**Product**
A radio-controlled, battery-driven rotary mower on two rubber tracks.

**Who needs it**
- Contractors and growers who mow banks, orchards and the ground under solar panels, where a rider is at risk.
- We sell through specialist dealers, who repair with ordinary tools.

**Mowing**
- Cut at least 500 mm wide.
- Cutting height set by remote control, from 25 to 60 mm.
- Forward speed at least 2.5 km/h, also up a 20° slope.
- Cross a 35 mm hump while mowing forwards.
- 48 V battery; rated motor power 3,450 W in all.
- At least 30 minutes per charge at half power.

**Size and ground**
- At most 1,200 mm long, 1,100 mm wide and 600 mm high, to suit trailers and low panels.
- At most 150 kg.
- Mean ground pressure at most 10 kPa.
- Ground clearance between the tracks in travel at least 50 mm.

**Safety and environment**
- Blade tip speed at most 96.5 m/s.
- Blade guarded all round to at least 3 mm below its cutting plane.
- Blade stops within 5 s.
- A stop on the machine works without software.
- The machine holds on a 20° slope without power.
- Electrical units to IP54; wet grass, dust and sun.
- 2.4 GHz control at 100 m.

**Service**
- One person opens the machine by hand; the grip bears a 200 N upward pull.

**Volume and cost**
- 100 a year.
- Factory cost aim: €5,000.

**Shop and suppliers**
- A general machinery shop with machining, sheet and tube work, welding and painting. Suppliers offer castings, forgings, mouldings, extrusions, rubber, heat treatment, plating and electronics.

# The design

**What a 20° bank asks of the tracks**

I size the drives at the 150 kg limit, or 1,470 N. With rolling resistance taken as 0.15 of the load, a 20° climb needs 1,470 × (0.342 + 0.15 × 0.94) = 710 N. Turning on the bank adds about 155 N per track, with a sideways friction of 0.6.

Ground pressure sets the track's footprint. Two tracks 120 mm wide with 660 mm on the ground give 1,470 / (2 × 660 × 120) = 9.3 kPa.

**Where the blade can go**

A deck ahead of the tracks would add over 500 mm to a chassis already about a metre long, and break the 1,200 mm limit. The deck therefore hangs between the tracks. Their centres are 880 mm apart, which leaves room for a 640 mm deck and a 550 mm blade.

Two small blades would shorten the deck, but need a second motor or a belt. One blade directly on a 2,750 W, 3,000 rpm motor is simpler. Its tips run at π × 0.55 × 50 = 86 m/s. The price is a strip of 225 mm on each side, under frame and track, that the blade doesn't cut.

**Driving and steering**

Each track has a 350 W brushed motor with a 40:1 planetary gearbox. The 11-tooth sprocket moves the 58 mm pitch track 638 mm per turn, so 75 rpm gives 2.9 km/h. Force acts at the cords' radius, 101.5 mm. The climb needs 36 N m per side at 150 kg, against 35.6 N m rated; at the estimated 137 kg it needs 33 N m. Turning on the bank needs about 52 N m, against a 70 N m peak.

The sprocket stands 84 mm out from the gearbox face. An outboard 6004 bearing cuts the overhang to 44 mm. Its outer ring floats endways, so it doesn't fight the gearbox's own bearings. A spring-applied brake on each motor is to hold the machine without power; for 20° its maker must confirm 0.64 N m. A hand release lets it be pushed.

**Wheels without springs**

Sprung wheels would ride better, but at 2.9 km/h they don't earn their pivots and springs under the cost aim. Four wheel pairs per side sit on a straight 40 × 40 × 2 mm beam. With the whole weight on one axle the beam sees about 45 MPa. The wheels are acetal on aluminium hubs, because a bearing pressed straight into plastic would loosen in the sun.

The rear idlers ride on a square slide. An M12 screw moves it 40 mm in, to shed the track, and 10 mm out as the track stretches. A second screw clamps out the slide's play. There is no recoil spring, so a stone caught in the track loads everything directly, a load still to be worked out.

**A deck that gives way**

Four equal trailing links of 180 mm keep the deck level. A 50 mm actuator stroke turns them through 36°, which moves the blade from 112 mm in travel down to 20 mm. A blow from the front swings the links back and up. A slot in the lift lever lets the deck rise without moving the actuator, by at least 40 mm from any cutting height.

Reversing is the hard case, since it presses the links down. The skids' rear ramps are therefore long, 30 mm of rise in 140 mm. A stump can still catch the upright guard ring. The tracks then push with 2 × 70 / 0.1015 = 1,380 N. With a deck of about 26 kg, the links' moment is 224 N m, and on the lever's 77 mm arm the actuator feels 2,900 N. I buy one with a 3,000 N static rating; its screw locks itself.

If one link takes all of this, it sees 1,250 × 166 / 676 = 307 MPa. That rules out S235, so the links are S355. The rear lift shaft fares worse: in a 20 mm bar, bending and twist beside the lever would together reach about 400 MPa, above the yield of S355. A 25 mm bar brings that down to 400 × (20 / 25)³ = 205 MPa. Both lift shafts are made of it, so all four links stay alike.

Reversing down a 20° bank adds 500 N of push: the actuator then feels about 3,800 N and the link 400 MPa, both too much even before momentum. Torque and speed in reverse must be limited, or both parts strengthened.

**Striking a stone**

A blade keyed solidly to its shaft would pass every blow to the motor. Here a disc spring presses it on a friction washer, which should slip at about 45 N m, still to be tested. The 3 mm guard ring reaches 5.5 mm below the cutting plane. Its rear outlets start above a sill, so the lower part stays closed but for a 1 mm seam. The motor stands on a closed box that spans the deck and stiffens it. I estimate the deck's lowest natural frequency at 90 Hz, against the blade's 50 Hz.

**Sheet and tube for a hundred a year**

The frame is sawn S235 tube and laser-cut plate, welded in a jig. Holes that must line up, such as the lift shafts' bearings, are reamed after welding.

A moulded cover would be lighter, but if its mould costs €30,000, that adds €100 to each of the first 300 machines. The cover is mainly 1.5 mm steel sheet with a single-arc roof, flat sides and rolled end corners, which needs no mould. The sprocket is the one piece we have cast: its tapered teeth, rim and hub suit an investment casting, finished by turning and broaching.

**Power, cables and clippings**

At full load the blade draws 66 A and the tracks 9 A each, 84 A for the motors. Half of that for 30 minutes takes 21 Ah, so a 30 Ah pack leaves a reserve. It sits at the rear, against the weight of the track motors in front.

A 100 A fuse and a contactor feed separately fused blade and track controllers. By wiring alone, the stop button or the cover switch cuts all drives and lets the track brakes close. A steel floor, a hood over the blade motor and foam seals keep clippings from the electrics. The blade motor's cables loop down to the moving deck, and the switch cables cross near the cover's hinges with slack. The steel cover would shield an aerial, so one points forward under the nose and one hangs below the floor.

**Putting it together and getting back in**

Frame, deck and cover are welded and coated first. Before the coat, the tension sleeves are welded on last, once the rear hangers are reamed, since they cover that axis. Then come lift shafts, track drives, wheels and tracks, and after them the electrics, cover and deck. The blade goes on last, once drives and stops have been tested on blocks.

For service, two catches free the cover, which opens 70° on gas springs. Tracks come off with the slides drawn in.

**Against the brief**

- **Mowing:** Cutting width is met at 550 mm and cutting height at 20 to 70 mm, with the blade locked out above that. Speed is met at 2.9 km/h. The 20° climb isn't shown: at 137 kg the 8% in hand rests on an assumed rolling resistance, and at 150 kg it needs slightly more than the rated torque. It takes a lower gear, such as 45:1, which still gives 2.5 km/h; stronger track motors would exceed the 3,450 W. The hump is met on paper where it passes under the skids, with 40 mm of ride at the lowest cut; a narrow one meets the guard ring first and is to be tested.
- **Power:** 48 V and 3,450 W are met. With 3 A for the 12 V supply, half power should last 30 / 45 h, or 40 minutes, to be tested; full power lasts only about 21.
- **Size:** Met at 1,050 mm long with the idlers fully out, 1,000 mm wide and 507 mm high.
- **Mass:** The budget is 125 kg, but the parts add up to an estimated 137 kg. That is inside 150 kg, to be weighed.
- **Ground:** Pressure is met, at 9.3 kPa even at 150 kg. Clearance is met at 58 mm under the frame posts; the raised deck clears 104 mm.
- **Safety:** Tip speed is 86 m/s at 3,000 rpm, but a full 54.6 V pack could bring 98 m/s, so the controller must be given a speed limit. The guard is met at 5.5 mm. The hard-wired stop is met by the circuit. The 5 s blade stop, holding on the slope and radio range are to be tested.
- **Environment:** IP54 is still to be tested. The space under the cover breathes, so a fuse holder, distribution block and charging socket that are only covered or capped would miss it. These three are therefore specified as sealed versions to IP54; the other electrical units are rated, sealed or potted, and the board has a closed box. The three sealed versions may cost more and take more room on the floor than the model gives them, which must be settled with their suppliers before release. Temperatures under a sunlit cover must be measured.
- **Service:** The grip is met, at about 180 MPa in its bar under 200 N, against a yield of 190 MPa, even if its legs gave no restraint. Opening by one person is to be tested. The screws of blade and tracks take ordinary spanners.
- **Cost:** Not costed, so the €5,000 aim stays open. Unsprung wheels, brushed track motors and a cover without moulds serve it.

The actuator and the links stay open until the push in reverse is settled, and the grip's margin is thin. The 10 mm of track take-up is also short: unless the track's maker shows that it stretches less, the tension screw must grow.

design.py (build123d, millimetres) builds the pieces and their assembly, and ends with product, the parts list, where each made piece names the folder of its shop programs. Its other words: bodies: what moves as one, the first standing still; joins: how the copies of a body hold; joints: a tree, each at 0 in the pose drawn; stops: copies that meet at the end of a range; loops: pins that close a linkage; couples: gears, screws, belts and cables; rolls: how it runs on the floor; cables: drawn only; order: each copy with the way it comes from, and how far; show: about six seconds of the product at work; along: threaded on before the wire is fixed; bends: pressed aside as the other moves; yearly: how many are made in a year; spec: the ratings, loads, sizes and flows of such a product; drives: what moves each axis; tools: tool points with their payload; unit: two parts of one bought reducer or screw. Part 1 of 4:

FILE: design.py
"""Tracked electric mower chassis. x right, y forward, z up; the deck stands raised for travel."""
from functools import cache
from math import acos, asin, atan2, cos, degrees, hypot, pi, radians, sin, sqrt, tan

from build123d import *


SIDES = (1, -1)  # right, left
X, Y, Z = Vector(1, 0, 0), Vector(0, 1, 0), Vector(0, 0, 1)

# Stock
SHEET, THIN_PLATE, FLAT, PLATE = 2, 3, 4, 6
TUBE, BEAM, SLIDE, STRUT, WALL, TUBE_R = 30, 40, 35, 20, 2, 4
M3_CLEAR, M4_CLEAR, M5_CLEAR, M6_CLEAR, M8_CLEAR = 3.4, 4.5, 5.5, 6.6, 9
TAP_DRILL = {3: 2.5, 6: 5, 8: 6.8, 10: 8.5}
CUT_PLAY, LEAD_IN = 0.4, 0.5  # round what sits in a laser-cut hole; chamfer of a bore
CLINCH_HOLE = {4: 5.4, 5: 6.4}
GROMMET_HOLE, GROMMET_BORE = 14, 9
VENT = 3  # lets the weld gas out of closed tubes

# Tracks and wheels
TRACK_X, TRACK_W, BELT_T, LUG_H = 440, 120, 12, 14
LINKS, PITCH, TRACK_PHASE = 40, 58, 0.6
CORD, GUIDE_H, POCKET_W = 6, 18, 18  # depth of the steel cords, height of the guides and width of the tooth pockets
WHEEL_D, WHEEL_W, WHEEL_GAP, WHEEL_EDGE = 104, 22, 51, 2
WHEEL_HUB_D, WHEEL_BORE, WHEEL_FLANGE_D, WHEEL_FLANGE_T = 40, 39.92, 44, 2  # knurled aluminium hub and its seat in the acetal
WHEEL_LIP, WHEEL_LIP_D = 3, 29  # shoulder behind the bearing
WHEEL_BEARING, WHEEL_SEAT, WHEEL_RACE = (15, 35, 15.9), 34.97, 22.5  # double-row 3202, its N7 seat and where its rings part
CLIP_GROOVE_D, CLIP_GROOVE_W = 37, 1.6  # DIN 472 groove for a 35 bore
ROAD_Y, ROAD_Z = (-405, -175, 25, 255), LUG_H + BELT_T + WHEEL_D / 2
IDLER_Y, IDLER_Z, CARRIER_Y = -455, 234, 11
BOSS_D, BOSS_BORE, BOSS_L = 19.9, 15.2, WHEEL_GAP + 2 * WHEEL_LIP
BOSS_HOLE, AXLE_D, AXLE_L = 20, 14.99, BOSS_L + 2 * WHEEL_BEARING[2] - 1
AXLE_THREAD, AXLE_TAP, AXLE_DRILL = 10, 22, 26  # in the axle ends

# Track drives
DRIVE_Y, DRIVE_Z, TEETH = 385, 212, 11
SPROCKET_R, TOOTH_H = TEETH * PITCH / (2 * pi) - CORD, 8
TOOTH_ROOT_W, TOOTH_TIP_W = 12, 8  # the taper finds the pocket when the track runs 2.5 off centre
RIM_W, RIM_BORE_R, SPOKES, SPOKE_W, SPOKE_T = 16, 78, 5, 30, 10
HUB_D, HUB_L = 48, 36
SHAFT_D, KEY, KEY_PROUD, DRIVE_KEY_L, BLADE_KEY_L = 20, 6, 2.8, 32, 25  # DIN 6885 keys 6 x 6
RATIO, GEARBOX_D, GEARBOX_L, MOTOR_D, MOTOR_L, BRAKE_D, BRAKE_L = 40, 90, 62, 100, 108, 76, 28
PILOT_D, PILOT_HOLE, FLANGE_PCD = 49.98, 50.02, 70  # gearbox face, 50 H7/g6 and 4 x M8
GLAND_R, GLAND_L = 44, 12  # the motor's lead leaves its end shield along the axis
DRIVE_BEARING, DRIVE_SEAT, BEARING_FLOAT = (20, 42, 12), 42.01, 1  # 6004; its outer ring floats each way in an H7 seat
HOUSING_D, HOUSING_FLANGE, HOUSING_SPIGOT, HOUSING_BORE = 54, 10, 2.5, 34
SPACER_D, SPACER_BORE, SPACER_L, SEAL_W, SEAL_GRIP = 25, 20.2, 20, 7, 0.2
WASHER_D = 36
GUARD_X, GUARD_HALF, GUARD_FRONT, GUARD_CHAMFER = 153, 60, 65, 25
PLUG_X, PLUG_D = 138, 16  # the drives' sockets in the front panel

# Frame
FRAME_X, FRAME_TOP, RAIL_REAR, RAIL_FRONT = 356, 274, -425, 329
RAIL_X, RAIL_Z, FRAME_UNDER = FRAME_X - TUBE / 2, FRAME_TOP - TUBE / 2, FRAME_TOP - TUBE
POST_Y, POST_FOOT = (-318, 160), 58
CROSS_Y = (RAIL_REAR + TUBE / 2, POST_Y[0], 205)
BEAM_OVER, BEAM_TOP = 22, ROAD_Z + BEAM / 2
ARM_L = TRACK_X - BEAM / 2 - FRAME_X
STRUT_RISE = TRACK_X - FRAME_X  # at 45 degrees
STRUT_DRAIN = 22  # a strut's vent lies in its underside, this far from the foot, and drains it
SLEEVE_Y, SLIDE_FRONT, CLAMP_Y, CLAMP_L = (-335, -160), -143, -305, 16
SLACKEN, TAKE_UP = 40, 10  # the idler comes in to shed the track, and goes out as it stretches
OUTRIGGER_Y, OUTRIGGER_END = -60, 468  # takes the thrust of the tension screw
SIDE_PLATE_REAR, BRACE_X, BRACE_Y = OUTRIGGER_Y - 24, 434, -190  # the brace runs from the outrigger back to the rail
SPIGOT_D, SPIGOT_HOLE, SPIGOT_L, COLLAR_AF, COLLAR_H, JACK_L, JACK_PITCH = 9.8, 10, 6, 19, 9, 72, 1.75  # tension screw
RELIEF_D, RELIEF_W = 9.5, 4  # its thread relief
RIM_R, FLOOR_X, FLOOR_Z = 36, 350, FRAME_TOP + SHEET
PANEL_FACE, PANEL_BOTTOM = RAIL_FRONT + SHEET, 166
HOOD_Y, HOOD_SIZE, HOOD_T = -73, (170, 194, 78), 1.5  # over the blade motor
COAMING_H, COAMING_FRONT = 20, 296

# Deck and lift
DECK_X, DECK_REAR, DECK_FRONT, DECK_Z, DECK_T = 320, -410, 210, 152, 2.5
SKIRT_H, SKIRT_RAMP, LIP_H = 48, {1: 50, -1: 140}, 18  # the skirts ramp up at front and rear
SKID_W = 25
FLAP_T, FLAP_H, STRIP_H, RIVET_HOLE, RIVET_DOWN, RIVET_PITCH, RIVETS = 3, 17, 13, 3.2, 11.5, 24, 26
FRONT_FLAP_H = 39  # reaches 4 below the cutting edge
BLADE_Y, BLADE_Z, BLADE_L, BLADE_W, EDGE_L, EDGE_ANGLE, EDGE_LAND = -85, 112, 550, 60, 120, 25, 0.5
BLADE_CRANK, CRANK_X, BLADE_BEND_R = 8, (35, 62), 10  # the middle stands raised, with its bolt above the skids; the crank is low and short, so the tips stay down at speed
WING_X, WING_L, WING_ANGLE = (165, 262), 20, 30
WING_ROOT_R, WING_NECK = 4, 5  # the wings' roots are rounded, and their bends begin beyond the rounding
BAFFLE_R, BAFFLE_H, BAFFLE_T, BAFFLE_SEAM = BLADE_L / 2 + 12, 43, THIN_PLATE, 0.2  # 5.5 below the cutting edge all round; the seam's gap in degrees
OUTLETS, OUTLET_ANGLE, SILL_Z = (-62, -24, 24, 62), 34, 130  # degrees from the rear; the sill is level with the rear flap's edge
DOLLY_HOLE, DOLLY_ROOM = 10, 15  # where the guard ring leaves less room behind a front rivet, the dolly goes through it
BRIDGE_SIZE, SPINDLE_HOLE, ACCESS_HOLE = (620, 170, 24), 52, 22
BLADE_MOTOR_D, BLADE_MOTOR_H, BLADE_PCD, BLADE_PILOT, BLADE_SHAFT = 150, 110, 115, 80, 22
BLADE_HUB_D, BLADE_HUB_H, BLADE_FLANGE_D, BLADE_FLANGE_T = 40, 30, 60, 8
LINING_T, DISC_SPRING, DISC_FITTED = 2, (22.4, 45, 1.75), 2.1  # DIN 2093 B 45, 3.05 high when free
LINK_L, LINK_W, LINK_EYE, LINK_X, LINK_DROOP, LINK_SWING = 180, 26, 32, 296, 16, 36  # the links trail, so a blow lifts the deck
PIVOT_Y, PIVOT_Z, LIFT_SHAFT_D, SHAFT_EYE, HANGER_X = (240, -190), 220, 25, 38, 330  # front and rear shaft, and the eyes welded round them
PIN_D, PIN_HOLE, STUD_COLLAR, STUD_THREAD = 10, 8.2, 4, 16  # pins of actuator and gas springs, and close holes for M8
JOURNAL_D, JOURNAL_L, PIVOT_BOLT_L = 15.97, 14, 30  # sleeves that the pivot bolts clamp
BUSH_D, BUSH_L, BUSH_FLANGE, BUSH_GRIP, EYE_W, FLOAT = 20, 12, 2, 0.04, 14, 1  # they float sideways by more than the jig-welded lugs stray
SHAFT_TAP, SHAFT_DRILL = 20, 24  # M8 in the lift shafts' ends
STROKE, LEVER_W, ACTUATOR_X, ACTUATOR_Y, ACTUATOR_FOOT = 50, 30, 256, CROSS_Y[0], 30
RIDE, FORK_W, FORK_DEPTH = 25, 20, 44  # the slot in the lever lets the deck ride up by 41 to 50
LEVER_SLOT_Y, LEVER_SLOT_W, LIP_SEAL = (-252, -146), 10, (20, 126, 8)  # where the lever passes the floor
DECK_STOP_X, DECK_STOP_GAP = 277, 8  # keeps the links 13 degrees from their dead centre

# Cover
COVER_X, COVER_REAR, COVER_NOSE, COVER_T, CORNER_R = 360, -480, 435, 1.5, 50
HEM_REAR, HEM_NOSE = 260, 282
ROOF_R, ROOF_Y, ROOF_Z, SHOULDER_Z, FACET_ANGLE = 1080, -125, 507, 414, 43
RECESS_W, RECESS_H, RECESS_DEPTH, RECESS_Z = 220, 83, 12, 354
STOP_X, KEY_X, SELECTOR_X, METER_X, SWITCH_HOLE, METER_HOLE = -84, -38, 9, 70, 19 + CUT_PLAY, (44 + CUT_PLAY, 23 + CUT_PLAY)
LEGEND_W, LEGEND_TOP, LEGEND_T = 25, 23, 0.5
LIGHT_W, LIGHT_H, LIGHT_Z, LIGHT_SCREW_X = 470, 22, 316, 247
NOSE_PLATE_REAR, NOSE_LIP = 300, 18  # the lip stiffens the plate against the catches
HANDLE_W, HANDLE_D, HANDLE_DROP, HANDLE_R, HANDLE_Y = 76, 6, 26, 9, 412
HINGE_X, HINGE_W, HINGE_SCREW_X, LEAF_T, KNUCKLE = (-217, 0, 217), 36, 11, 2, 4
HINGE_Y, HINGE_Z, HINGE_REACH, HINGE_THREAD = COVER_REAR + COVER_T + FLAT + KNUCKLE, 261, 10, 3  # M3 screws
BAR_L, BAR_H, BAR_SCREW_UP = 520, 26, -7  # hinge bar
COVER_OPEN = 70
SPRING_X, SPRING_FOOT, SPRING_HEAD = 320, (-270, 300), (30, 400)  # gas springs
SPRING_LUG_SCREW, SPRING_LUG_THREAD = (10, 20), 6  # in from the lug and along it
CATCH_X, CATCH_Z, CATCH_OUT, CATCH_OPEN, CATCH_SCREWS = 108, 224, 10, 75, (13, 8)
TOGGLE, HOOK_L, HOOK_D, KEEPER_LIP = (-1.2, -14), 56, 3, 3  # the hook's pin lies 1.2 past the lever's centre
LAMP_Z, LAMP_SCREW_X = 188, 49
BUFFER_X, COVER_SEAL_T, COVER_SEAL_W = 170, 8, 8

# Electrics on the floor: places, and screw holes from each place
BATTERY_Y, BATTERY_SIZE, STRAP_W, STRAP_Y, STRAP_SCREW_X = -320, (320, 160, 120), 25, 44, 174
PAD_T, PAD_W, PAD_SQUEEZE = 5, 20, 1.5
UNITS = {
    "Fuse holder": ((-262, -312), [(0, -50), (0, 50)]),
    "Contactor": ((-262, -190), [(0, -38), (0, 38)]),
    "Precharge unit": ((-262, -113), [(-26, 0), (26, 0)]),
    "Brake resistor": ((-260, 260), [(-46, 0), (46, 0)]),
    "Distribution block": ((-160, -165), [(0, -50), (0, 50)]),
    "Blade controller": ((-225, -10), [(x, y) for x in (-45, 45) for y in (-68, 68)]),
    "Drive controller": ((-225, 140), [(x, y) for x in (-48, 48) for y in (-30, 30)]),
    "Converter": ((170, -170), [(-42, 0), (42, 0)]),
    "Charge socket": ((270, -60), [(0, -22), (0, 22)]),
    "Receiver": ((150, -70), [(-30, 0), (30, 0)]),
}
UNIT_FOOT = 4
BOX_Y, BOX_SIZE, LID_H, GASKET_T, POST_L = 150, (148, 194, 44), 14, 4, 35
BOARD_SIZE, BOARD_R, BOARD_T, BOARD_HOLES, BOARD_LIFT = (100, 180), 3, 1.6, (86, 166), 8
PORTS, PORT_PITCH, PORT_Z = 7, 22, 19
BRAKE_CABLE_X, CABLE_Y, STOP_LOOP = 172, 270, 30
VOICE_Z, VOICE_SCREW_X, VOICE_SIZE = 258, 30, (44, 26, 14)  # on the front panel, under the nose
AERIAL_FRONT, AERIAL_REAR, AERIAL_L, AERIAL_D = (65, 262), (197, -366), 60, 6.35  # x and z on the front panel, x and y under the floor; SMA bulkheads
PHASE_X, PHASE_Y = -140, (-64, -45, -26, -7)  # three phases and the Hall lead
FLOOR_PORTS = [(s * x, CABLE_Y) for s in SIDES for x in (PLUG_X, BRAKE_CABLE_X, 110)] + [(0, CABLE_Y), (AERIAL_FRONT[0], CABLE_Y)] + [(PHASE_X, y) for y in PHASE_Y]
SWITCH_AT, SWITCH_D = (200, 312), 12
FLOOR_CLIPS, WALL_CLIP_Y, WALL_CLIP_Z = [(-102, -30), (-102, -200), (-214, -385), (200, -20), (217, -290)], (-300, 0, 300), 335

# Sizes that follow from those above
RIM_Y = HINGE_Y + KNUCKLE
PANEL_Y = COVER_REAR + RECESS_DEPTH
CATCH_Y, HOOK_REACH = PANEL_FACE + CATCH_OUT, TOGGLE[1] + sqrt(HOOK_L ** 2 - TOGGLE[0] ** 2)
PLUG_Z = DRIVE_Z - GLAND_R / sqrt(2)
BATTERY_Z = FLOOR_Z + SHEET + PAD_T - PAD_SQUEEZE
BOARD_Z = FLOOR_Z + SHEET + BOARD_LIFT
HUB_AT = TRACK_X - HUB_L / 2 - FRAME_X  # from the gearbox face
BEARING_AT = HUB_AT - SPACER_L - DRIVE_BEARING[2]
HOUSING_L = BEARING_AT - PLATE + DRIVE_BEARING[2] + BEARING_FLOAT + SEAL_W + 1
CARRIER_L = TRACK_X - WHEEL_W / 2 + WHEEL_LIP - FRAME_X - PLATE
SEAT_L = WHEEL_BEARING[2] - 0.5
SHAFT_END = HANGER_X - BUSH_FLANGE - FLOAT
LINK_DY, LUG_Z = -LINK_L * cos(radians(LINK_DROOP)), PIVOT_Z - LINK_L * sin(radians(LINK_DROOP))
LUG_X = LINK_X + PLATE + BUSH_FLANGE + FLOAT
LEVER_X = ACTUATOR_X - PLATE / 2
LEVER_L = STROKE / 2 / sin(radians(LINK_SWING / 2))
ROD_Y, ROD_Z = PIVOT_Y[1] + STROKE / 2, PIVOT_Z + LEVER_L * cos(radians(LINK_SWING / 2))
LEVER_ANGLE, RIDE_ANGLE = 90 - LINK_SWING / 2, 2 * degrees(asin(RIDE / 2 / LEVER_L))
BAFFLE_Z, BRIDGE_Z = DECK_Z - DECK_T - BAFFLE_H, DECK_Z + BRIDGE_SIZE[2]
BLADE_MOTOR_Z = BRIDGE_Z + PLATE
SPINDLE_END = BLADE_Z + BLADE_CRANK - DISC_FITTED  # the end washer seats here, which sets the disc spring
BLADE_HUB_Z = BLADE_Z + BLADE_CRANK + FLAT + LINING_T
EYE_X = SPRING_X - STUD_COLLAR - EYE_W / 2
SPRING_L = hypot(SPRING_HEAD[0] - SPRING_FOOT[0], SPRING_HEAD[1] - SPRING_FOOT[1])
RIVET_X = [(k - (RIVETS - 1) / 2) * RIVET_PITCH for k in range(RIVETS)]
DOLLY_PLACES = [(x, sqrt(BAFFLE_R ** 2 - x ** 2)) for x in RIVET_X if hypot(x, DECK_FRONT - DECK_T - DOLLY_ROOM - BLADE_Y) < BAFFLE_R + BAFFLE_T]
PORT_Y = [(k - (PORTS - 1) / 2) * PORT_PITCH for k in range(PORTS)]
FLOOR_SCREWS = [(x + dx, y + dy) for (x, y), holes in UNITS.values() for dx, dy in holes]
STRAP_SCREWS = [(s * STRAP_SCREW_X, BATTERY_Y + q * STRAP_Y) for q in SIDES for s in SIDES]
BOX_POSTS = [(s * BOARD_HOLES[0] / 2, BOX_Y + q * BOARD_HOLES[1] / 2) for q in SIDES for s in SIDES]
PANEL_SCREWS = ([(s * LAMP_SCREW_X, LAMP_Z) for s in SIDES] + [(s * VOICE_SCREW_X, VOICE_Z) for s in SIDES]
                + [(s * CATCH_X + q * CATCH_SCREWS[0], CATCH_Z + CATCH_SCREWS[1]) for s in SIDES for q in SIDES])
SPRING_LUG_SCREWS = [(s * (SPRING_X - SPRING_LUG_SCREW[0]), SPRING_FOOT[0] + q * SPRING_LUG_SCREW[1]) for s in SIDES for q in SIDES]
HINGE_SCREWS = [x + q * HINGE_SCREW_X for x in HINGE_X for q in SIDES]
BASE = (Align.CENTER, Align.CENTER, Align.MIN)


def polar(r, angle):
    return r * cos(radians(angle)), r * sin(radians(angle))


def ring_of(pcd):
    """Four screws on a pitch circle."""
    return [polar(pcd / 2, 45 + 90 * k) for k in range(4)]


def spring_stroke():
    """How far a gas spring runs out as the cover opens."""
    dy, dz = SPRING_HEAD[0] - HINGE_Y, SPRING_HEAD[1] - HINGE_Z
    y, z = polar(hypot(dy, dz), degrees(atan2(dz, dy)) + COVER_OPEN)
    return hypot(HINGE_Y + y - SPRING_FOOT[0], HINGE_Z + z - SPRING_FOOT[1]) - SPRING_L


# The track's path: sprocket, idler, last and first road wheel, and the way each straight run faces
TRACK_WHEELS = [(DRIVE_Y, DRIVE_Z, SPROCKET_R), (IDLER_Y, IDLER_Z, WHEEL_D / 2), (ROAD_Y[0], ROAD_Z, WHEEL_D / 2), (ROAD_Y[-1], ROAD_Z, WHEEL_D / 2)]
RUN_FACING = [atan2(b[1] - a[1], b[0] - a[0]) - acos((a[2] - b[2]) / hypot(b[0] - a[0], b[1] - a[1])) for a, b in zip(TRACK_WHEELS, TRACK_WHEELS[1:] + TRACK_WHEELS[:1])]
CARRIER_Z = DRIVE_Z + (SPROCKET_R - WHEEL_D / 2 - (CARRIER_Y - DRIVE_Y) * cos(RUN_FACING[0])) / sin(RUN_FACING[0])
TOOTH_ANGLE = degrees(RUN_FACING[-1]) + (TRACK_PHASE + 0.5) * 360 / TEETH


# ---- Shapes that many pieces share ----

def turned(*outline):
    """A body of revolution about Z through (radius, z) corners."""
    with BuildPart() as piece:
        with BuildSketch(Plane.XZ):
            Polygon(*outline, align=None)
        revolve(axis=Axis.Z)
    return piece.part


def ring(bore, outside, height, start=0):
    return turned((bore / 2, start), (outside / 2, start), (outside / 2, start + height), (bore / 2, start + height))


def square_tube(size, length, holes=(), vent=False):
    """Along Z from 0; holes (z, diameter) go across in X."""
    with BuildPart() as piece:
        with BuildSketch():
            RectangleRounded(size, size, TUBE_R)
            RectangleRounded(size - 2 * WALL, size - 2 * WALL, TUBE_R - WALL, mode=Mode.SUBTRACT)
        extrude(amount=length)
        for z, d in holes:
            with Locations(Pos(0, 0, z) * Rot(0, 90, 0)):
                Cylinder(d / 2, size, mode=Mode.SUBTRACT)
        if vent:
            with Locations(Pos(0, 0, length / 2) * Rot(0, 90, 0)):
                Cylinder(VENT / 2, size, align=BASE, mode=Mode.SUBTRACT)
    return piece.part


def plate(thickness, corners, holes=(), radius=3):
    """A flat piece with rounded corners; holes are (x, y, diameter)."""
    with BuildPart() as piece:
        with BuildSketch() as outline:
            Polygon(*corners, align=None)
            if radius:
                fillet(outline.vertices(), radius)
            for x, y, d in holes:
                with Locations((x, y)):
                    Circle(d / 2, mode=Mode.SUBTRACT)
        extrude(amount=thickness)
    return piece.part


def oblong(width, height):
    return [(-width / 2, -height / 2), (width / 2, -height / 2), (width / 2, height / 2), (-width / 2, height / 2)]


def folded(thickness, radius, *middle):
    """The section of a bent sheet, from the corners of its middle line and its inner radius."""
    with BuildSketch() as section:
        with BuildLine():
            FilletPolyline(*middle, radius=radius + thickness / 2)
        trace(line_width=thickness)
    return section.sketch


def channel(thickness, width, height):
    """A U section of these outside sizes that stands on y = 0."""
    half, low = (width - thickness) / 2, thickness / 2
    return folded(thickness, thickness, (-half, height), (-half, low), (half, low), (half, height))


def tray(thickness, length, width, height):
    """Four walls folded up from a bottom on z = 0; the corner slits and bend reliefs are then welded shut but drawn open"""
    zone, gap = 2 * thickness, 0.2
    with BuildPart() as piece:
        for plane, across, along in ((Plane.XZ, length, width), (Plane.YZ, width, length)):
            extrude(plane * channel(thickness, across, height), amount=along / 2 - zone - thickness / 2, both=True)
            with BuildSketch(plane):
                with GridLocations(across - thickness, 0, 2, 1), Locations((0, zone + thickness / 2)):
                    Rectangle(thickness, height - zone - thickness / 2, align=(Align.CENTER, Align.MIN))
            extrude(amount=along / 2 - thickness - gap, both=True)
    return piece.part


def ear(thickness, height, half_base, hole=PIN_HOLE, nose=12):
    """A lug with its hole at the origin and its foot at y = -height."""
    with BuildPart() as piece:
        with BuildSketch():
            reach = hypot(half_base, height)
            touch = polar(nose, degrees(atan2(-height, half_base) + acos(nose / reach)))
            Polygon((-half_base, -height), (half_base, -height), touch, (-touch[0], touch[1]), align=None)
            Circle(nose)
            Circle(hole / 2, mode=Mode.SUBTRACT)
        extrude(amount=thickness)
    return piece.part


def hexagon(across_flats, height, start=0):
    with BuildPart() as piece:
        with BuildSketch(Plane.XY.offset(start)):
            RegularPolygon(across_flats / 2, 6, major_radius=False)
        extrude(amount=height)
    return piece.part


# ---- Frame: square tube and plate, MIG welded in a jig ----

def make_rail():
    return square_tube(TUBE, RAIL_FRONT - RAIL_REAR, vent=True)


def make_cross_tube():
    return square_tube(TUBE, 2 * (FRAME_X - TUBE), vent=True)


def make_post():
    return square_tube(TUBE, FRAME_UNDER - POST_FOOT)


def make_arm():
    return square_tube(TUBE, ARM_L, vent=True)


def make_strut():
    length = STRUT_RISE * sqrt(2)
    with BuildPart() as piece:
        with Locations((0, 0, -STRUT)):
            add(square_tube(STRUT, length + 2 * STRUT))
        with Locations(Pos(0, 0, STRUT_DRAIN) * Rot(0, -90, 0)):
            Cylinder(VENT / 2, STRUT, align=BASE, mode=Mode.SUBTRACT)
        split(bisect_by=Plane((0, 0, 0), z_dir=(1, 0, 1)))
        split(bisect_by=Plane((0, 0, length), z_dir=(1, 0, -1)))
    return piece.part


BEAM_HOLES = [BEAM_OVER + y - ROAD_Y[0] for y in ROAD_Y]


def make_wheel_beam():
    return square_tube(BEAM, BEAM_HOLES[-1] + BEAM_OVER, [(z, BOSS_HOLE) for z in BEAM_HOLES])


def make_sleeve():
    """Sleeve and slide are precision tube EN 10305-5, the sleeve with its inner seam removed; a screw clamps out their play."""
    with BuildPart() as piece:
        add(square_tube(BEAM, SLEEVE_Y[1] - SLEEVE_Y[0]))
        with Locations(Pos(0, 0, CLAMP_Y - SLEEVE_Y[0]) * Rot(0, 90, 0)):
            Cylinder(M8_CLEAR / 2, BEAM, align=BASE, mode=Mode.SUBTRACT)
    return piece.part


def make_slide():
    return square_tube(SLIDE, SLIDE_FRONT - IDLER_Y + BEAM_OVER, [(BEAM_OVER, BOSS_HOLE)])


def make_slide_cap():
    return plate(THIN_PLATE, oblong(SLIDE - 2, SLIDE - 2), [(0, 0, 13)])


def make_outrigger():
    with BuildPart() as piece:
        add(square_tube(TUBE, OUTRIGGER_END - FRAME_X - PLATE))
        with Locations(Pos(0, 0, TRACK_X - FRAME_X - PLATE) * Rot(0, 90, 0)):
            Cylinder(SPIGOT_HOLE / 2, TUBE, align=BASE, mode=Mode.SUBTRACT)
    return piece.part


def make_outrigger_brace():
    """Lies on the outrigger and ties it back to the rail; origin on the rail's side, over the outrigger's middle"""
    reach, rear, notch = BRACE_X - FRAME_X, BRACE_Y - OUTRIGGER_Y, SIDE_PLATE_REAR - OUTRIGGER_Y - CUT_PLAY
    return plate(FLAT, [(0, rear), (8, rear), (reach, -TUBE / 2), (reach, 0), (PLATE + CUT_PLAY, 0), (PLATE + CUT_PLAY, notch), (0, notch)], radius=1)


def make_side_plate():
    """Carries outrigger and carrier axle; origin on the axle."""
    rear, front = SIDE_PLATE_REAR - CARRIER_Y, 2 * OUTRIGGER_Y - SIDE_PLATE_REAR - CARRIER_Y
    return plate(PLATE, [(rear, -34), (front, -34), (-28, -16), (24, -16), (24, 18), (rear, 18)], [(0, 0, 15.3)])


def make_gusset():
    """Ties the rear post to the wheel beam; origin at the post's outer face on the beam's top."""
    return plate(THIN_PLATE, [(-22, 0), (98, 0), (98, 4), (0, 44), (-22, 44)], radius=1)


def make_motor_plate():
    """Its bore centres gearbox and bearing housing on each other."""
    top, front, cut = FRAME_TOP - DRIVE_Z, GUARD_FRONT + 3, GUARD_CHAMFER
    corners = [(-135, top), (-135, 24), (-60, -top - 1), (front - cut, -top - 1), (front, cut - top), (front, top - cut), (front - cut, top)]
    with BuildPart() as piece:
        add(plate(PLATE, corners, [(0, 0, PILOT_HOLE)] + [(*p, M8_CLEAR) for p in ring_of(FLANGE_PCD)]))
        chamfer(piece.edges().filter_by(GeomType.CIRCLE).sort_by(SortBy.RADIUS)[-2:], LEAD_IN)
    return piece.part


def make_front_panel():
    low = DRIVE_Z - GUARD_HALF - SHEET
    half = [(GUARD_X - 18, PANEL_BOTTOM), (GUARD_X - 4, low), (FRAME_X, low), (FRAME_X, FRAME_TOP)]
    holes = ([(*p, CLINCH_HOLE[4]) for p in PANEL_SCREWS] + [(s * PLUG_X, PLUG_Z, PLUG_D + CUT_PLAY) for s in SIDES]
             + [(0, z, 8.5) for z in (LAMP_Z, VOICE_Z)] + [(*AERIAL_FRONT, AERIAL_D + CUT_PLAY)])
    return plate(SHEET, [(x, z - FRAME_TOP) for x, z in half + [(-x, z) for x, z in half[::-1]]], [(x, z - FRAME_TOP, d) for x, z, d in holes], radius=1)


def make_motor_guard():
    """Origin on the motor's axis at the guard's open end; x forward."""
    rear, front, half = PANEL_FACE - DRIVE_Y, GUARD_FRONT - SHEET / 2, GUARD_HALF - SHEET / 2
    with BuildPart() as piece:
        section = folded(SHEET, SHEET, (rear, half), (front - GUARD_CHAMFER, half), (front, half - GUARD_CHAMFER), (front, GUARD_CHAMFER - half), (front - GUARD_CHAMFER, -half), (rear, -half))
        extrude(section, amount=FRAME_X - GUARD_X, dir=Z)
    return piece.part


def make_rear_rim():
    """Closes the frame's rear and takes the hinge screws; origin in the middle of its rear face, at the bottom."""
    half, legs = FRAME_X - FLAT / 2, RAIL_REAR - RIM_Y
    with BuildPart() as piece:
        extrude(folded(FLAT, RIM_R - FLAT, (-half, legs), (-half, FLAT / 2), (half, FLAT / 2), (half, legs)), amount=TUBE, dir=Z)
        with Locations(Plane.XZ), Locations(*[(x, HINGE_Z - HINGE_REACH - FRAME_UNDER) for x in HINGE_SCREWS]):
            Cylinder(HINGE_THREAD / 2, 3 * FLAT, mode=Mode.SUBTRACT)
    return piece.part


def make_floor():
    """Carries the electrics and shuts them off from the deck"""
    with BuildPart() as piece:
        with BuildSketch() as outline:
            Polygon((-FLOOR_X, RIM_Y + 2), (FLOOR_X, RIM_Y + 2), (FLOOR_X, RAIL_FRONT), (-FLOOR_X, RAIL_FRONT), align=None)
            fillet(outline.vertices().group_by(Axis.Y)[0], RIM_R - 6)
            with Locations((0, HOOD_Y)):
                RectangleRounded(*HOOD_SIZE[:2], 6, mode=Mode.SUBTRACT)
            with Locations((ACTUATOR_X, sum(LEVER_SLOT_Y) / 2)):
                RectangleRounded(LEVER_SLOT_W, LEVER_SLOT_Y[1] - LEVER_SLOT_Y[0], 2, mode=Mode.SUBTRACT)
            for d, places in ((CLINCH_HOLE[5], FLOOR_SCREWS + STRAP_SCREWS), (CLINCH_HOLE[4], BOX_POSTS), (GROMMET_HOLE, FLOOR_PORTS), (M6_CLEAR, SPRING_LUG_SCREWS),
                              (SWITCH_D + CUT_PLAY, [SWITCH_AT]), (AERIAL_D + CUT_PLAY, [AERIAL_REAR])):
                with Locations(*places):
                    Circle(d / 2, mode=Mode.SUBTRACT)
        extrude(amount=SHEET)
    return piece.part


def channel_end(thickness, width, height):
    """The wall that is welded on a channel's end."""
    with BuildPart() as piece:
        with BuildSketch() as outline:
            Rectangle(width, height, align=(Align.CENTER, Align.MIN))
            fillet(outline.vertices().group_by(Axis.Y)[0], 2 * thickness)
        extrude(amount=thickness)
    return piece.part


def make_motor_hood():
    """Closes the floor over the blade motor, which breathes from below; origin on its top"""
    width, length, height = HOOD_SIZE
    with BuildPart() as piece:
        extrude(Plane.XZ * channel(HOOD_T, width + 2 * HOOD_T, height), amount=length / 2, both=True)
    return piece.part


def make_hood_end():
    return channel_end(HOOD_T, HOOD_SIZE[0] + 2 * HOOD_T, HOOD_SIZE[2])


def make_coaming():
    """Stands on the floor's edge inside the cover's hem, against what the track throws"""
    return plate(SHEET, oblong(COAMING_FRONT - RAIL_REAR, COAMING_H), radius=1)


def make_lever_seal():
    """One of two foam lips that close the lever's slot and give way to it; origin at the middle of its edge"""
    width, length, thickness = LIP_SEAL
    return plate(thickness, [(0, -length / 2), (width, -length / 2), (width, length / 2), (0, length / 2)], radius=1)


def make_deck_stop():
    """Origin under the middle of the front cross tube"""
    low, toe = DECK_Z + DECK_STOP_GAP - FRAME_UNDER, DECK_FRONT - 6 - CROSS_Y[2]
    return plate(PLATE, [(-TUBE / 2, 0), (toe - 18, low), (toe, low), (TUBE / 2, 0)], radius=1)


def make_shaft_hanger():
    return ear(PLATE, FRAME_UNDER - PIVOT_Z, 24, BUSH_D, 17)


def make_spring_lug():
    """An angle, screwed to the floor from below; origin on the floor under its inner face"""
    up, (screw_x, screw_y), mid = SPRING_FOOT[1] - FLOOR_Z, SPRING_LUG_SCREW, FLAT / 2
    with BuildPart() as piece:
        extrude(Plane.XZ * folded(FLAT, FLAT, (-screw_x - 10, mid), (mid, mid), (mid, up + 12)), amount=screw_y + 10, both=True)
        with Locations(Pos(0, 0, up) * Rot(0, 90, 0)):
            Cylinder(PIN_HOLE / 2, FLAT, align=BASE, mode=Mode.SUBTRACT)
        with Locations(*[(-screw_x, q * screw_y) for q in SIDES]):
            Cylinder(SPRING_LUG_THREAD / 2, FLAT, align=BASE, mode=Mode.SUBTRACT)
    return piece.part


def make_actuator_lug():
    """Stands on the floor, over the rear cross tube."""
    return ear(PLATE, ROD_Z - FLOOR_Z, ACTUATOR_FOOT / 2, PIN_D + CUT_PLAY)


def make_battery_tray():
    with BuildPart() as piece:
        extrude(Plane.YZ * channel(SHEET, BATTERY_SIZE[1] + 2 * SHEET + 1, 22), amount=BATTERY_SIZE[0] / 2 - 10, both=True)
    return piece.part


# ---- Running gear ----

def track_line(height):
    """The closed path, this far outside the faces that the wheels run on."""
    def on(k, facing):
        y, z, r = TRACK_WHEELS[k % 4]
        return y + (r + height) * cos(facing), z + (r + height) * sin(facing)

    with BuildLine() as path:
        for k in range(4):
            start = RUN_FACING[k - 1]
            end = start + (RUN_FACING[k] - start) % (2 * pi)
            ThreePointArc(on(k, start), on(k, (start + end) / 2), on(k, end))
            Line(on(k, end), on(k + 1, end))
    return Wire(path.edges())


def block(foot, foot_z, head, head_z):
    return Solid.make_loft([Wire.make_polygon([(*p, z) for p in corners]) for corners, z in ((foot, foot_z), (head, head_z))], ruled=True)


def make_track():
    """Rubber over steel cores and cords; origin on the floor under the track's centre line."""
    lug = block([(7, -22), (21, -22), (26, -18), (59.5, -24), (59.5, 13), (26, 21), (21, 22), (7, 22)], 1,
                [(11, -11), (21, -11), (24, -4), (54, -12), (54, 0), (24, 8), (21, 11), (11, 11)], BELT_T - CORD + LUG_H)
    guide = Pos(18, 0) * block(oblong(10, 26), -2, oblong(6, 14), -CORD - GUIDE_H)
    pocket = block(oblong(POCKET_W, 38), -CORD - 3, oblong(POCKET_W, 22), 3.5)  # takes a sprocket tooth
    slit = block(oblong(5, 14), 0, oblong(5, 14), BELT_T)
    cords = Plane.YZ * track_line(CORD)

    def station(link):
        share = (link + TRACK_PHASE) / LINKS % 1
        return Plane(cords.position_at(share), x_dir=X, z_dir=cords.tangent_at(share).cross(X)).location

    with BuildPart() as piece:
        with BuildSketch(Plane.YZ):
            add(Face(track_line(BELT_T)))
            add(Face(track_line(0)), mode=Mode.SUBTRACT)
        extrude(amount=TRACK_W / 2, both=True)
        add([station(k) * Rot(0, 0, turn) * shape for k in range(LINKS) for turn in (0, 180) for shape in (lug, guide)])
        for cut in (pocket, slit):
            add([station(k + 0.5) * cut for k in range(LINKS)], mode=Mode.SUBTRACT)
        split(bisect_by=Plane.XY)  # lugs under the end wheels flatten on the floor
    return piece.part


def make_wheel():
    """Origin on the face toward the beam."""
    r, bore, recess, step = WHEEL_D / 2, WHEEL_BORE / 2, WHEEL_FLANGE_D / 2 + 0.2, WHEEL_W - WHEEL_FLANGE_T
    with BuildPart() as piece:
        add(turned((bore, 0), (r, 0), (r, WHEEL_W), (recess, WHEEL_W), (recess, step), (bore + LEAD_IN, step), (bore, step - LEAD_IN)))
        fillet(piece.edges().filter_by(GeomType.CIRCLE).sort_by(SortBy.RADIUS)[-2:], WHEEL_EDGE)
    return piece.part


def make_wheel_hub():
    """Keeps the bearing's fit in the sun: its knurl stands 0.2 into the acetal, and its flange takes the guides' side thrust."""
    r, seat, flange, step = WHEEL_HUB_D / 2, WHEEL_SEAT / 2, WHEEL_FLANGE_D / 2, WHEEL_W - WHEEL_FLANGE_T
    with BuildPart() as piece:
        add(turned((WHEEL_LIP_D / 2, 0), (r - LEAD_IN, 0), (r, LEAD_IN), (r, step), (flange, step), (flange, WHEEL_W),
                   (seat + 0.3, WHEEL_W), (seat, WHEEL_W - 0.3), (seat, WHEEL_LIP), (WHEEL_LIP_D / 2, WHEEL_LIP)))
        add(ring(0, CLIP_GROOVE_D, CLIP_GROOVE_W, WHEEL_LIP + WHEEL_BEARING[2]), mode=Mode.SUBTRACT)
    return piece.part


def make_axle_boss():
    r, bore = BOSS_D / 2, BOSS_BORE / 2
    return turned((bore + 0.4, 0), (r - 0.4, 0), (r, 0.4), (r, BOSS_L - 0.4), (r - 0.4, BOSS_L), (bore + 0.4, BOSS_L), (bore, BOSS_L - 0.4), (bore, 0.4))


def tapped_end(d=8, depth=AXLE_TAP, drilled=AXLE_DRILL):
    """A tapped hole from z = 0 down, with its countersink and the drill's point."""
    r, core = d / 2, TAP_DRILL[d] / 2
    return turned((0, 0), (r + 0.5, 0), (r, -0.5), (r, -depth), (core, -depth), (core, -drilled), (0, -drilled - 0.6 * core))


def make_axle():
    r = AXLE_D / 2
    with BuildPart() as piece:
        add(turned((0, 0), (r - 0.5, 0), (r, 0.5), (r, AXLE_L - 0.5), (r - 0.5, AXLE_L), (0, AXLE_L)))
        with Locations(Pos(0, 0, AXLE_L), Rot(180, 0, 0)):
            add(tapped_end(AXLE_THREAD), mode=Mode.SUBTRACT)
    return piece.part


def make_carrier_axle():
    """Origin on the shoulder that meets the side plate."""
    r, body, end = AXLE_D / 2, BOSS_HOLE / 2, CARRIER_L + SEAT_L
    with BuildPart() as piece:
        add(turned((0, 1 - PLATE), (r - 0.5, 1 - PLATE), (r, 1.5 - PLATE), (r, 0), (body, 0), (body, CARRIER_L), (r, CARRIER_L), (r, end - 0.5), (r - 0.5, end), (0, end)))
        with Locations((0, 0, end)):
            add(tapped_end(AXLE_THREAD), mode=Mode.SUBTRACT)
    return piece.part


CLIP_PLAY = 0.3
ECLIP_GROOVE = (8, 1.05, WALL + CLIP_PLAY)  # DIN 6799 size 8: diameter, width, from the collar


def make_tension_screw():
    """Origin on the collar's thrust face; the M12 thread points to -z."""
    d, width, start = ECLIP_GROOVE
    tip = -COLLAR_H - JACK_L
    with BuildPart() as piece:
        add(turned((0, tip), (4.8, tip), (6, tip + 1.2), (6, 0), (SPIGOT_D / 2, 0), (SPIGOT_D / 2, SPIGOT_L - 0.5), (SPIGOT_D / 2 - 0.5, SPIGOT_L), (0, SPIGOT_L)))
        add(hexagon(COLLAR_AF, COLLAR_H, -COLLAR_H))
        add(ring(d, 12, width, start), mode=Mode.SUBTRACT)
        add(ring(RELIEF_D, 13, RELIEF_W, -COLLAR_H - RELIEF_W), mode=Mode.SUBTRACT)
    return piece.part


def keyway(bore, length, start):
    with BuildPart() as piece:
        with Locations((0, 0, start)):
            Box(bore / 2 + KEY_PROUD, KEY, length, align=(Align.MIN, Align.CENTER, Align.MIN))
    return piece.part


def sprocket_casting(stock=0):
    """Rim, spokes and hub as cast; origin in the middle, a tooth on +x."""
    with BuildPart() as piece:
        with BuildSketch() as teeth:
            with PolarLocations(SPROCKET_R, TEETH):
                Polygon((-6, -16), (TOOTH_H, -7), (TOOTH_H, 7), (-6, 16), align=None)
            fillet(teeth.vertices(), 3)
        extrude(amount=TOOTH_ROOT_W / 2, both=True)
        root, tip, inside = SPROCKET_R - 1, SPROCKET_R + TOOTH_H + 0.5, RIM_BORE_R
        add(turned((inside, -TOOTH_ROOT_W / 2), (root, -TOOTH_ROOT_W / 2), (tip, -TOOTH_TIP_W / 2), (tip, TOOTH_TIP_W / 2), (root, TOOTH_ROOT_W / 2), (inside, TOOTH_ROOT_W / 2)), mode=Mode.INTERSECT)
        add(ring(2 * RIM_BORE_R, 2 * SPROCKET_R, RIM_W, -RIM_W / 2))
        with BuildSketch() as windows:
            Circle(RIM_BORE_R - 4)
            Circle(HUB_D / 2 + 12, mode=Mode.SUBTRACT)
            with PolarLocations(0, SPOKES):
                Rectangle(RIM_BORE_R, SPOKE_W, align=(Align.MIN, Align.CENTER), mode=Mode.SUBTRACT)
            fillet(windows.vertices(), 4)
        with BuildSketch() as web:
            Circle(RIM_BORE_R)
            add(windows.sketch, mode=Mode.SUBTRACT)
        extrude(web.sketch, amount=SPOKE_T / 2, both=True)
        Cylinder(HUB_D / 2, HUB_L + 2 * stock)
        roots = piece.edges().filter_by(GeomType.CIRCLE).filter_by(lambda e: e.is_closed and abs(abs(e.center().Z) - SPOKE_T / 2) < 0.01)
        fillet(roots, 2.5)
    return piece.part


def make_sprocket():
    r, half = SHAFT_D / 2 + 0.01, HUB_L / 2  # H7
    with BuildPart() as piece:
        add(sprocket_casting())
        add(turned((0, -half), (r + 0.5, -half), (r, 0.5 - half), (r, half - 0.5), (r + 0.5, half), (0, half)), mode=Mode.SUBTRACT)
        add(keyway(SHAFT_D, HUB_L, -half), mode=Mode.SUBTRACT)
    return piece.part


def make_bearing_housing():
    """Carries the outboard bearing and its seal; origin on the motor plate"""
    seat, shoulder, spigot = DRIVE_SEAT / 2, BEARING_AT - PLATE - BEARING_FLOAT, PILOT_D / 2
    with BuildPart() as piece:
        add(turned((HOUSING_BORE / 2, -HOUSING_SPIGOT), (spigot - 0.5, -HOUSING_SPIGOT), (spigot, 0.5 - HOUSING_SPIGOT), (spigot, 0), (GEARBOX_D / 2, 0),
                   (GEARBOX_D / 2, HOUSING_FLANGE - 1), (GEARBOX_D / 2 - 1, HOUSING_FLANGE), (HOUSING_D / 2, HOUSING_FLANGE), (HOUSING_D / 2, HOUSING_L - 1), (HOUSING_D / 2 - 1, HOUSING_L),
                   (seat + 0.6, HOUSING_L), (seat, HOUSING_L - 1), (seat, shoulder), (HOUSING_BORE / 2, shoulder)))
        with Locations(*ring_of(FLANGE_PCD)):
            Cylinder(M8_CLEAR / 2, HOUSING_FLANGE, align=BASE, mode=Mode.SUBTRACT)
    return piece.part


def make_shaft_spacer():
    """Hardened and ground, since the seal's lip runs on the outer one"""
    r, bore = SPACER_D / 2, SPACER_BORE / 2
    return turned((bore + 0.4, 0), (r - 0.4, 0), (r, 0.4), (r, SPACER_L - 0.4), (r - 0.4, SPACER_L), (bore + 0.4, SPACER_L), (bore, SPACER_L - 0.4), (bore, 0.4))


def make_end_washer():
    return ring(M8_CLEAR, WASHER_D, FLAT)


# ---- Track gearmotor, bought as one unit; origin on the gearbox face, shaft along +z ----

MOTOR_TAIL = -GEARBOX_L - MOTOR_L


def make_gearbox():
    with BuildPart() as piece:
        add(turned((6.1, -GEARBOX_L), (GEARBOX_D / 2, -GEARBOX_L), (GEARBOX_D / 2, 0), (PILOT_D / 2, 0), (PILOT_D / 2, 3), (12.55, 3), (12.55, -22), (35, -22), (35, 6 - GEARBOX_L), (6.1, 6 - GEARBOX_L)))
        with Locations(*[(x, y, -18) for x, y in ring_of(FLANGE_PCD)]):
            Cylinder(4, 18, align=BASE, mode=Mode.SUBTRACT)
    return piece.part


def key_seat(shaft, z, length):
    with BuildPart() as piece:
        with BuildSketch(Plane((shaft / 2 - 3.5, 0, z), x_dir=Z, z_dir=X)):
            SlotOverall(length, KEY)
        extrude(amount=KEY)
    return piece.part


def make_gearbox_output():
    """Planet carrier and keyed shaft."""
    shoulder, end, r = BEARING_AT - SPACER_L, HUB_AT + HUB_L - 1, SHAFT_D / 2
    with BuildPart() as piece:
        add(turned((0, -42), (33, -42), (33, -22.1), (12.5, -22.1), (12.5, shoulder), (r, shoulder), (r, end - 1), (r - 1, end), (0, end)))
        add(key_seat(SHAFT_D, HUB_AT + HUB_L / 2, DRIVE_KEY_L), mode=Mode.SUBTRACT)
        with Locations((0, 0, end)):
            add(tapped_end(), mode=Mode.SUBTRACT)
    return piece.part


def make_drive_motor():
    """Magnet tube, end shields and the gland of its lead."""
    r = MOTOR_D / 2
    with BuildPart() as piece:
        add(turned((6.05, MOTOR_TAIL), (r - 3, MOTOR_TAIL), (r, MOTOR_TAIL + 3), (r, -GEARBOX_L - 3), (r - 3, -GEARBOX_L), (6.05, -GEARBOX_L),
                   (6.05, -GEARBOX_L - 8), (36, -GEARBOX_L - 8), (36, MOTOR_TAIL + 8), (6.05, MOTOR_TAIL + 8)))
        with Locations(polar(GLAND_R, -45)):
            add(ring(0, 11, GLAND_L + 4, MOTOR_TAIL - GLAND_L))
    return piece.part


def make_drive_rotor():
    """Brake disc, commutator, armature and sun pinion on one shaft."""
    t, f = MOTOR_TAIL, -GEARBOX_L
    return turned((0, t - 14), (6, t - 14), (6, t - 10), (26, t - 10), (26, t - 5), (6, t - 5), (6, t + 8.1), (16, t + 8.1), (16, t + 28), (35, t + 28),
                  (35, f - 16), (9, f - 16), (9, f - 8.1), (6, f - 8.1), (6, -42.5), (0, -42.5))


def make_drive_brake():
    """Spring applied, released by 12 V or, to push a dead machine, by the latching lever at the guard's open end."""
    t, r = MOTOR_TAIL, BRAKE_D / 2
    with BuildPart() as piece:
        add(turned((0, t - BRAKE_L), (r - 3, t - BRAKE_L), (r, t - BRAKE_L + 3), (r, t), (28, t), (28, t - 10.3), (8, t - 10.3), (8, t - 16), (0, t - 16)))
        with BuildSketch(Plane.XY.offset(t - BRAKE_L)):
            Circle(10)
            with Locations(Rot(0, 0, 45) * Pos(25, 0)):
                SlotOverall(50, 10)
        extrude(amount=-4)
    return piece.part


def make_drive_socket():
    """Origin on the panel's face."""
    r = PLUG_D / 2
    with BuildPart() as piece:
        add(turned((0, -20), (r - 1, -20), (r - 1, -10), (r, -10), (r, 0), (r + 3, 0), (r + 3, 3), (r - 1.5, 3), (r - 2, 2.5), (r - 2, -8), (0, -8)))
        with Locations((r - 2, 0, -8)):  # keyway
            Box(2, 2.2, 11, align=BASE, mode=Mode.SUBTRACT)
    return piece.part


def make_drive_plug():
    r = PLUG_D / 2
    with BuildPart() as piece:
        add(turned((0, -7), (r - 2.5, -7), (r - 2.05, -6.5), (r - 2.05, 3), (r + 2, 3), (r + 2, 16), (r, 18), (r - 1, 34), (0, 34)))
        with Locations((r - 2.2, 0, -6)):  # key
            Box(2, 2, 9, align=BASE)
    return piece.part


def parallel_key(length):
    with BuildPart() as piece:
        with BuildSketch():
            SlotOverall(length, KEY)
        extrude(amount=KEY)
    return piece.part


# ---- Mowing deck and lift ----

def make_deck():
    """Origin on its top face, on the blade's axis."""
    zone, mid = 2 * DECK_T, (DECK_REAR + DECK_FRONT) / 2 - BLADE_Y
    length, inset = DECK_FRONT - DECK_REAR, zone + DECK_T
    with BuildPart() as piece:
        extrude(Plane((0, mid, 0), x_dir=X, z_dir=Y) * channel(DECK_T, 2 * DECK_X, SKIRT_H), amount=length / 2 - inset, both=True)
        with BuildSketch(Plane.YZ):
            for end in SIDES:
                y = mid + end * (length / 2 - inset)
                add(Face(Wire.make_polygon([(y, -LIP_H), (y, -SKIRT_H), (y - end * SKIRT_RAMP[end], -SKIRT_H)])))
        extrude(amount=DECK_X, both=True, mode=Mode.SUBTRACT)
        extrude(Plane((0, mid, 0), x_dir=Y, z_dir=-X) * channel(DECK_T, length, LIP_H), amount=DECK_X - inset, both=True)
        Cylinder(SPINDLE_HOLE / 2, 4 * DECK_T, mode=Mode.SUBTRACT)
        with Locations(*ring_of(BLADE_PCD)):
            Cylinder(ACCESS_HOLE / 2, 4 * DECK_T, mode=Mode.SUBTRACT)
        with Locations(*[Pos(x, y - BLADE_Y, -RIVET_DOWN) * Rot(90, 0, 0) for y in (DECK_REAR, DECK_FRONT) for x in RIVET_X]):
            Cylinder(RIVET_HOLE / 2, 4 * DECK_T, mode=Mode.SUBTRACT)
    return piece.part


def make_skid():
    """Runs inside a skirt's lower edge; origin level with the deck's top face, on y = 0."""
    inset, low, high = 3 * DECK_T, THIN_PLATE / 2 - SKIRT_H, THIN_PLATE / 2 - LIP_H
    rear, front = DECK_REAR + inset, DECK_FRONT - inset
    with BuildPart() as piece:
        extrude(Plane.YZ * folded(THIN_PLATE, 2 * THIN_PLATE, (rear, high), (rear + SKIRT_RAMP[-1], low), (front - SKIRT_RAMP[1], low), (front, high)), amount=SKID_W / 2, both=True)
    return piece.part

def make_baffle():
    """Guard ring round the blade; the clippings leave over its sills at the rear, against the flap"""
    with BuildPart() as piece:
        with BuildSketch():
            with BuildLine():
                CenterArc((0, 0), BAFFLE_R + BAFFLE_T / 2, BAFFLE_SEAM / 2 - 90, 360 - BAFFLE_SEAM)
            trace(line_width=BAFFLE_T)
        extrude(amount=BAFFLE_H, dir=Z)
        with BuildSketch(Plane.XY.offset(SILL_Z - BAFFLE_Z)):
            for angle in OUTLETS:
                Polygon((0, 0), *[polar(2 * BAFFLE_R, angle - 90 + q * OUTLET_ANGLE / 2) for q in (-1, 1)], align=None)
        extrude(amount=BAFFLE_H, mode=Mode.SUBTRACT)
        with Locations(*[Pos(x, y, DECK_Z - RIVET_DOWN - BAFFLE_Z) * Rot(0, 0, degrees(atan2(y, x))) * Rot(0, 90, 0) for x, y in DOLLY_PLACES]):
            Cylinder(DOLLY_HOLE / 2, 4 * BAFFLE_T, mode=Mode.SUBTRACT)
    return piece.part


def make_motor_bridge():
    """Makes a closed box with the deck from skirt to skirt, which lifts the deck's lowest mode to 90 Hz against the blade's 50; origin on its top"""
    length, width, height = BRIDGE_SIZE
    with BuildPart() as piece:
        extrude(Plane.YZ * channel(DECK_T, width, height), amount=length / 2, both=True)
        Cylinder(SPINDLE_HOLE / 2, 4 * DECK_T, mode=Mode.SUBTRACT)
        with Locations(*ring_of(BLADE_PCD)):
            Cylinder(M8_CLEAR / 2, 4 * DECK_T, mode=Mode.SUBTRACT)
    return piece.part


def make_bridge_end():
    return channel_end(DECK_T, *BRIDGE_SIZE[1:])


def make_motor_ring():
    with BuildPart() as piece:
        add(ring(BLADE_PILOT + CUT_PLAY, BLADE_MOTOR_D, PLATE))
        with Locations(*ring_of(BLADE_PCD)):
            Cylinder(M8_CLEAR / 2, PLATE, align=BASE, mode=Mode.SUBTRACT)
    return piece.part


def make_deck_lug():
    return ear(PLATE, LUG_Z - DECK_Z, 22)


def flap(height):
    half, up = DECK_X - 6, STRIP_H / 2
    return plate(FLAP_T, [(-half, up - height), (half, up - height), (half, up), (-half, up)], [(x, 0, RIVET_HOLE) for x in RIVET_X], radius=2)


def make_rear_flap():
    return flap(FLAP_H)


def make_front_flap():
    return flap(FRONT_FLAP_H)


def make_clamp_strip():
    return plate(SHEET, oblong(2 * DECK_X - 12, STRIP_H), [(x, 0, RIVET_HOLE) for x in RIVET_X], radius=2)


def make_lift_shaft():
    with BuildPart() as piece:
        Cylinder(LIFT_SHAFT_D / 2, 2 * SHAFT_END)
        with Locations(Pos(0, 0, SHAFT_END), Pos(0, 0, -SHAFT_END) * Rot(180, 0, 0)):
            add(tapped_end(8, SHAFT_TAP, SHAFT_DRILL), mode=Mode.SUBTRACT)
    return piece.part


def make_lift_link():
    """Along +x from its eye on the lift shaft."""
    with BuildPart() as piece:
        with BuildSketch():
            with Locations((LINK_L / 2, 0)):
                Rectangle(LINK_L, LINK_W)
            for x, outside, hole in ((0, SHAFT_EYE, LIFT_SHAFT_D + CUT_PLAY), (LINK_L, LINK_EYE, BUSH_D)):
                with Locations((x, 0)):
                    Circle(outside / 2)
                    Circle(hole / 2, mode=Mode.SUBTRACT)
        extrude(amount=PLATE)
    return piece.part


def make_lift_lever():
    """The deck's weight holds the slot's near end, on +x, against the actuator's pin."""
    with BuildPart() as piece:
        with BuildSketch():
            Polygon((0, 0), (LEVER_L, 0), polar(LEVER_L, RIDE_ANGLE), align=None)
            offset(amount=LEVER_W / 2)
            Circle(SHAFT_EYE / 2)
            Circle((LIFT_SHAFT_D + CUT_PLAY) / 2, mode=Mode.SUBTRACT)
            with Locations(polar(LEVER_L * cos(radians(RIDE_ANGLE / 2)), RIDE_ANGLE / 2)):
                SlotOverall(RIDE + PIN_D, PIN_D + CUT_PLAY, rotation=90 + RIDE_ANGLE / 2, mode=Mode.SUBTRACT)
        extrude(amount=PLATE)
    return piece.part


def make_pivot_sleeve():
    r, bore = JOURNAL_D / 2, PIN_HOLE / 2
    return turned((bore + 0.3, 0), (r - 0.3, 0), (r, 0.3), (r, JOURNAL_L - 0.3), (r - 0.3, JOURNAL_L), (bore + 0.3, JOURNAL_L), (bore, JOURNAL_L - 0.3), (bore, 0.3))


def make_blade():
    """Turns clockwise seen from above; the wings behind its edges stand the grass up and throw the clippings. Origin in the cutting plane."""
    bevel, mid, (inner, outer) = (FLAT - EDGE_LAND) / tan(radians(EDGE_ANGLE)), FLAT / 2, CRANK_X
    bend = (BLADE_BEND_R + mid) * tan(radians(WING_ANGLE / 2))
    heel, (dy, dz) = BLADE_W / 2 + WING_NECK + bend, polar(bend + WING_L, WING_ANGLE)
    with BuildPart() as piece:
        extrude(Plane.XZ * folded(FLAT, BLADE_BEND_R, (-BLADE_L / 2, mid), (-outer, mid), (-inner, BLADE_CRANK + mid), (inner, BLADE_CRANK + mid), (outer, mid), (BLADE_L / 2, mid)), amount=BLADE_W / 2, both=True)
        Cylinder(BLADE_L / 2, 4 * BLADE_CRANK, mode=Mode.INTERSECT)
        Cylinder(BLADE_SHAFT / 2 + 0.1, 4 * BLADE_CRANK, mode=Mode.SUBTRACT)
        for end in SIDES:
            extrude(Plane((end * WING_X[0], 0, 0), x_dir=end * Y, z_dir=end * X) * folded(FLAT, BLADE_BEND_R, (0, mid), (heel, mid), (heel + dy, mid + dz)), amount=WING_X[1] - WING_X[0], dir=end * X)
            with BuildSketch(Plane((end * (BLADE_L / 2 - EDGE_L), 0, 0), x_dir=end * Y, z_dir=end * X)):
                Polygon((-BLADE_W / 2, EDGE_LAND), (bevel - BLADE_W / 2, FLAT), (-BLADE_W / 2, FLAT), align=None)
            extrude(amount=EDGE_L, mode=Mode.SUBTRACT)
        roots = [piece.edges().sort_by_distance((end * x, end * BLADE_W / 2, mid))[0] for end in SIDES for x in WING_X]
        fillet(roots, WING_ROOT_R)
    return piece.part


def make_disc_spring():
    """As fitted: it presses the blade on the friction washer with 3.6 kN, so a struck blade slips at about 45 N m, four times the motor's peak."""
    bore, r, t, land = DISC_SPRING[0] / 2, DISC_SPRING[1] / 2, DISC_SPRING[2], 1
    return turned((bore, 0), (bore + land, 0), (r, DISC_FITTED - t), (r, DISC_FITTED), (r - land, DISC_FITTED), (bore, t))


def make_blade_hub():
    r, flange, hub, top = BLADE_SHAFT / 2 + 0.01, BLADE_FLANGE_D / 2, BLADE_HUB_D / 2, BLADE_HUB_H  # H7
    with BuildPart() as piece:
        add(turned((r + 0.5, 0), (flange - 0.5, 0), (flange, 0.5), (flange, BLADE_FLANGE_T - 0.5), (flange - 0.5, BLADE_FLANGE_T), (hub, BLADE_FLANGE_T),
                   (hub, top - 1), (hub - 1, top), (r + 0.5, top), (r, top - 0.5), (r, 0.5)))
        add(keyway(BLADE_SHAFT, top, 0), mode=Mode.SUBTRACT)
    return piece.part


# Blade motor, bought as one unit; origin on its face, shaft down
def make_blade_motor():
    r, h = BLADE_MOTOR_D / 2, BLADE_MOTOR_H
    with BuildPart() as piece:
        add(turned((14.05, -4), (BLADE_PILOT / 2, -4), (BLADE_PILOT / 2, 0), (r - 3, 0), (r - 3, 20), (r - 10, 20), (r - 10, h), (10.05, h), (10.05, h - 10), (41, h - 10), (41, 20), (14.05, 20)))
        with BuildSketch(Plane.XY.offset(20)):
            with PolarLocations(r - 6, 24, 7.5):
                Rectangle(10, 3)
        extrude(amount=h - 20)
        with Locations(*ring_of(BLADE_PCD)):
            Cylinder(4, 16, align=BASE, mode=Mode.SUBTRACT)
    return piece.part


def make_blade_rotor():
    r, h = BLADE_SHAFT / 2, BLADE_MOTOR_H
    tip, shoulder = SPINDLE_END - BLADE_MOTOR_Z, BLADE_HUB_Z + BLADE_HUB_H - BLADE_MOTOR_Z
    with BuildPart() as piece:
        add(turned((0, tip), (r - 0.5, tip), (r, tip + 0.5), (r, shoulder), (14, shoulder), (14, 20.1), (20, 20.1), (20, 28), (40, 28), (40, h - 18), (16, h - 18), (16, h - 10.1), (10, h - 10.1), (10, h + 20), (0, h + 20)))
        add(Rot(0, 0, 90) * key_seat(BLADE_SHAFT, shoulder - BLADE_HUB_H / 2, BLADE_KEY_L), mode=Mode.SUBTRACT)
        with Locations(Pos(0, 0, tip) * Rot(180, 0, 0)):
            add(tapped_end(), mode=Mode.SUBTRACT)
    return piece.part


def make_blade_fan():
    with BuildPart() as piece:
        add(ring(20, 32, 16, BLADE_MOTOR_H + 4))
        add(ring(30, 124, 2, BLADE_MOTOR_H + 4))
        with BuildSketch(Plane.XY.offset(BLADE_MOTOR_H + 6)):
            with PolarLocations(43, 9):
                Rectangle(36, 2)
        extrude(amount=14)
    return piece.part


def make_fan_cowl():
    r, h = BLADE_MOTOR_D / 2 - 0.98, BLADE_MOTOR_H
    with BuildPart() as piece:
        add(turned((r, h - 15), (r + 1, h - 15), (r + 1, h + 22), (r - 7, h + 30), (0, h + 30), (0, h + 29), (r - 7.4, h + 29), (r, h + 21.6)))
        with BuildSketch(Plane.XY.offset(h + 28)):
            with PolarLocations(40, 16):
                SlotOverall(36, 6)
        extrude(amount=3, mode=Mode.SUBTRACT)
    return piece.part
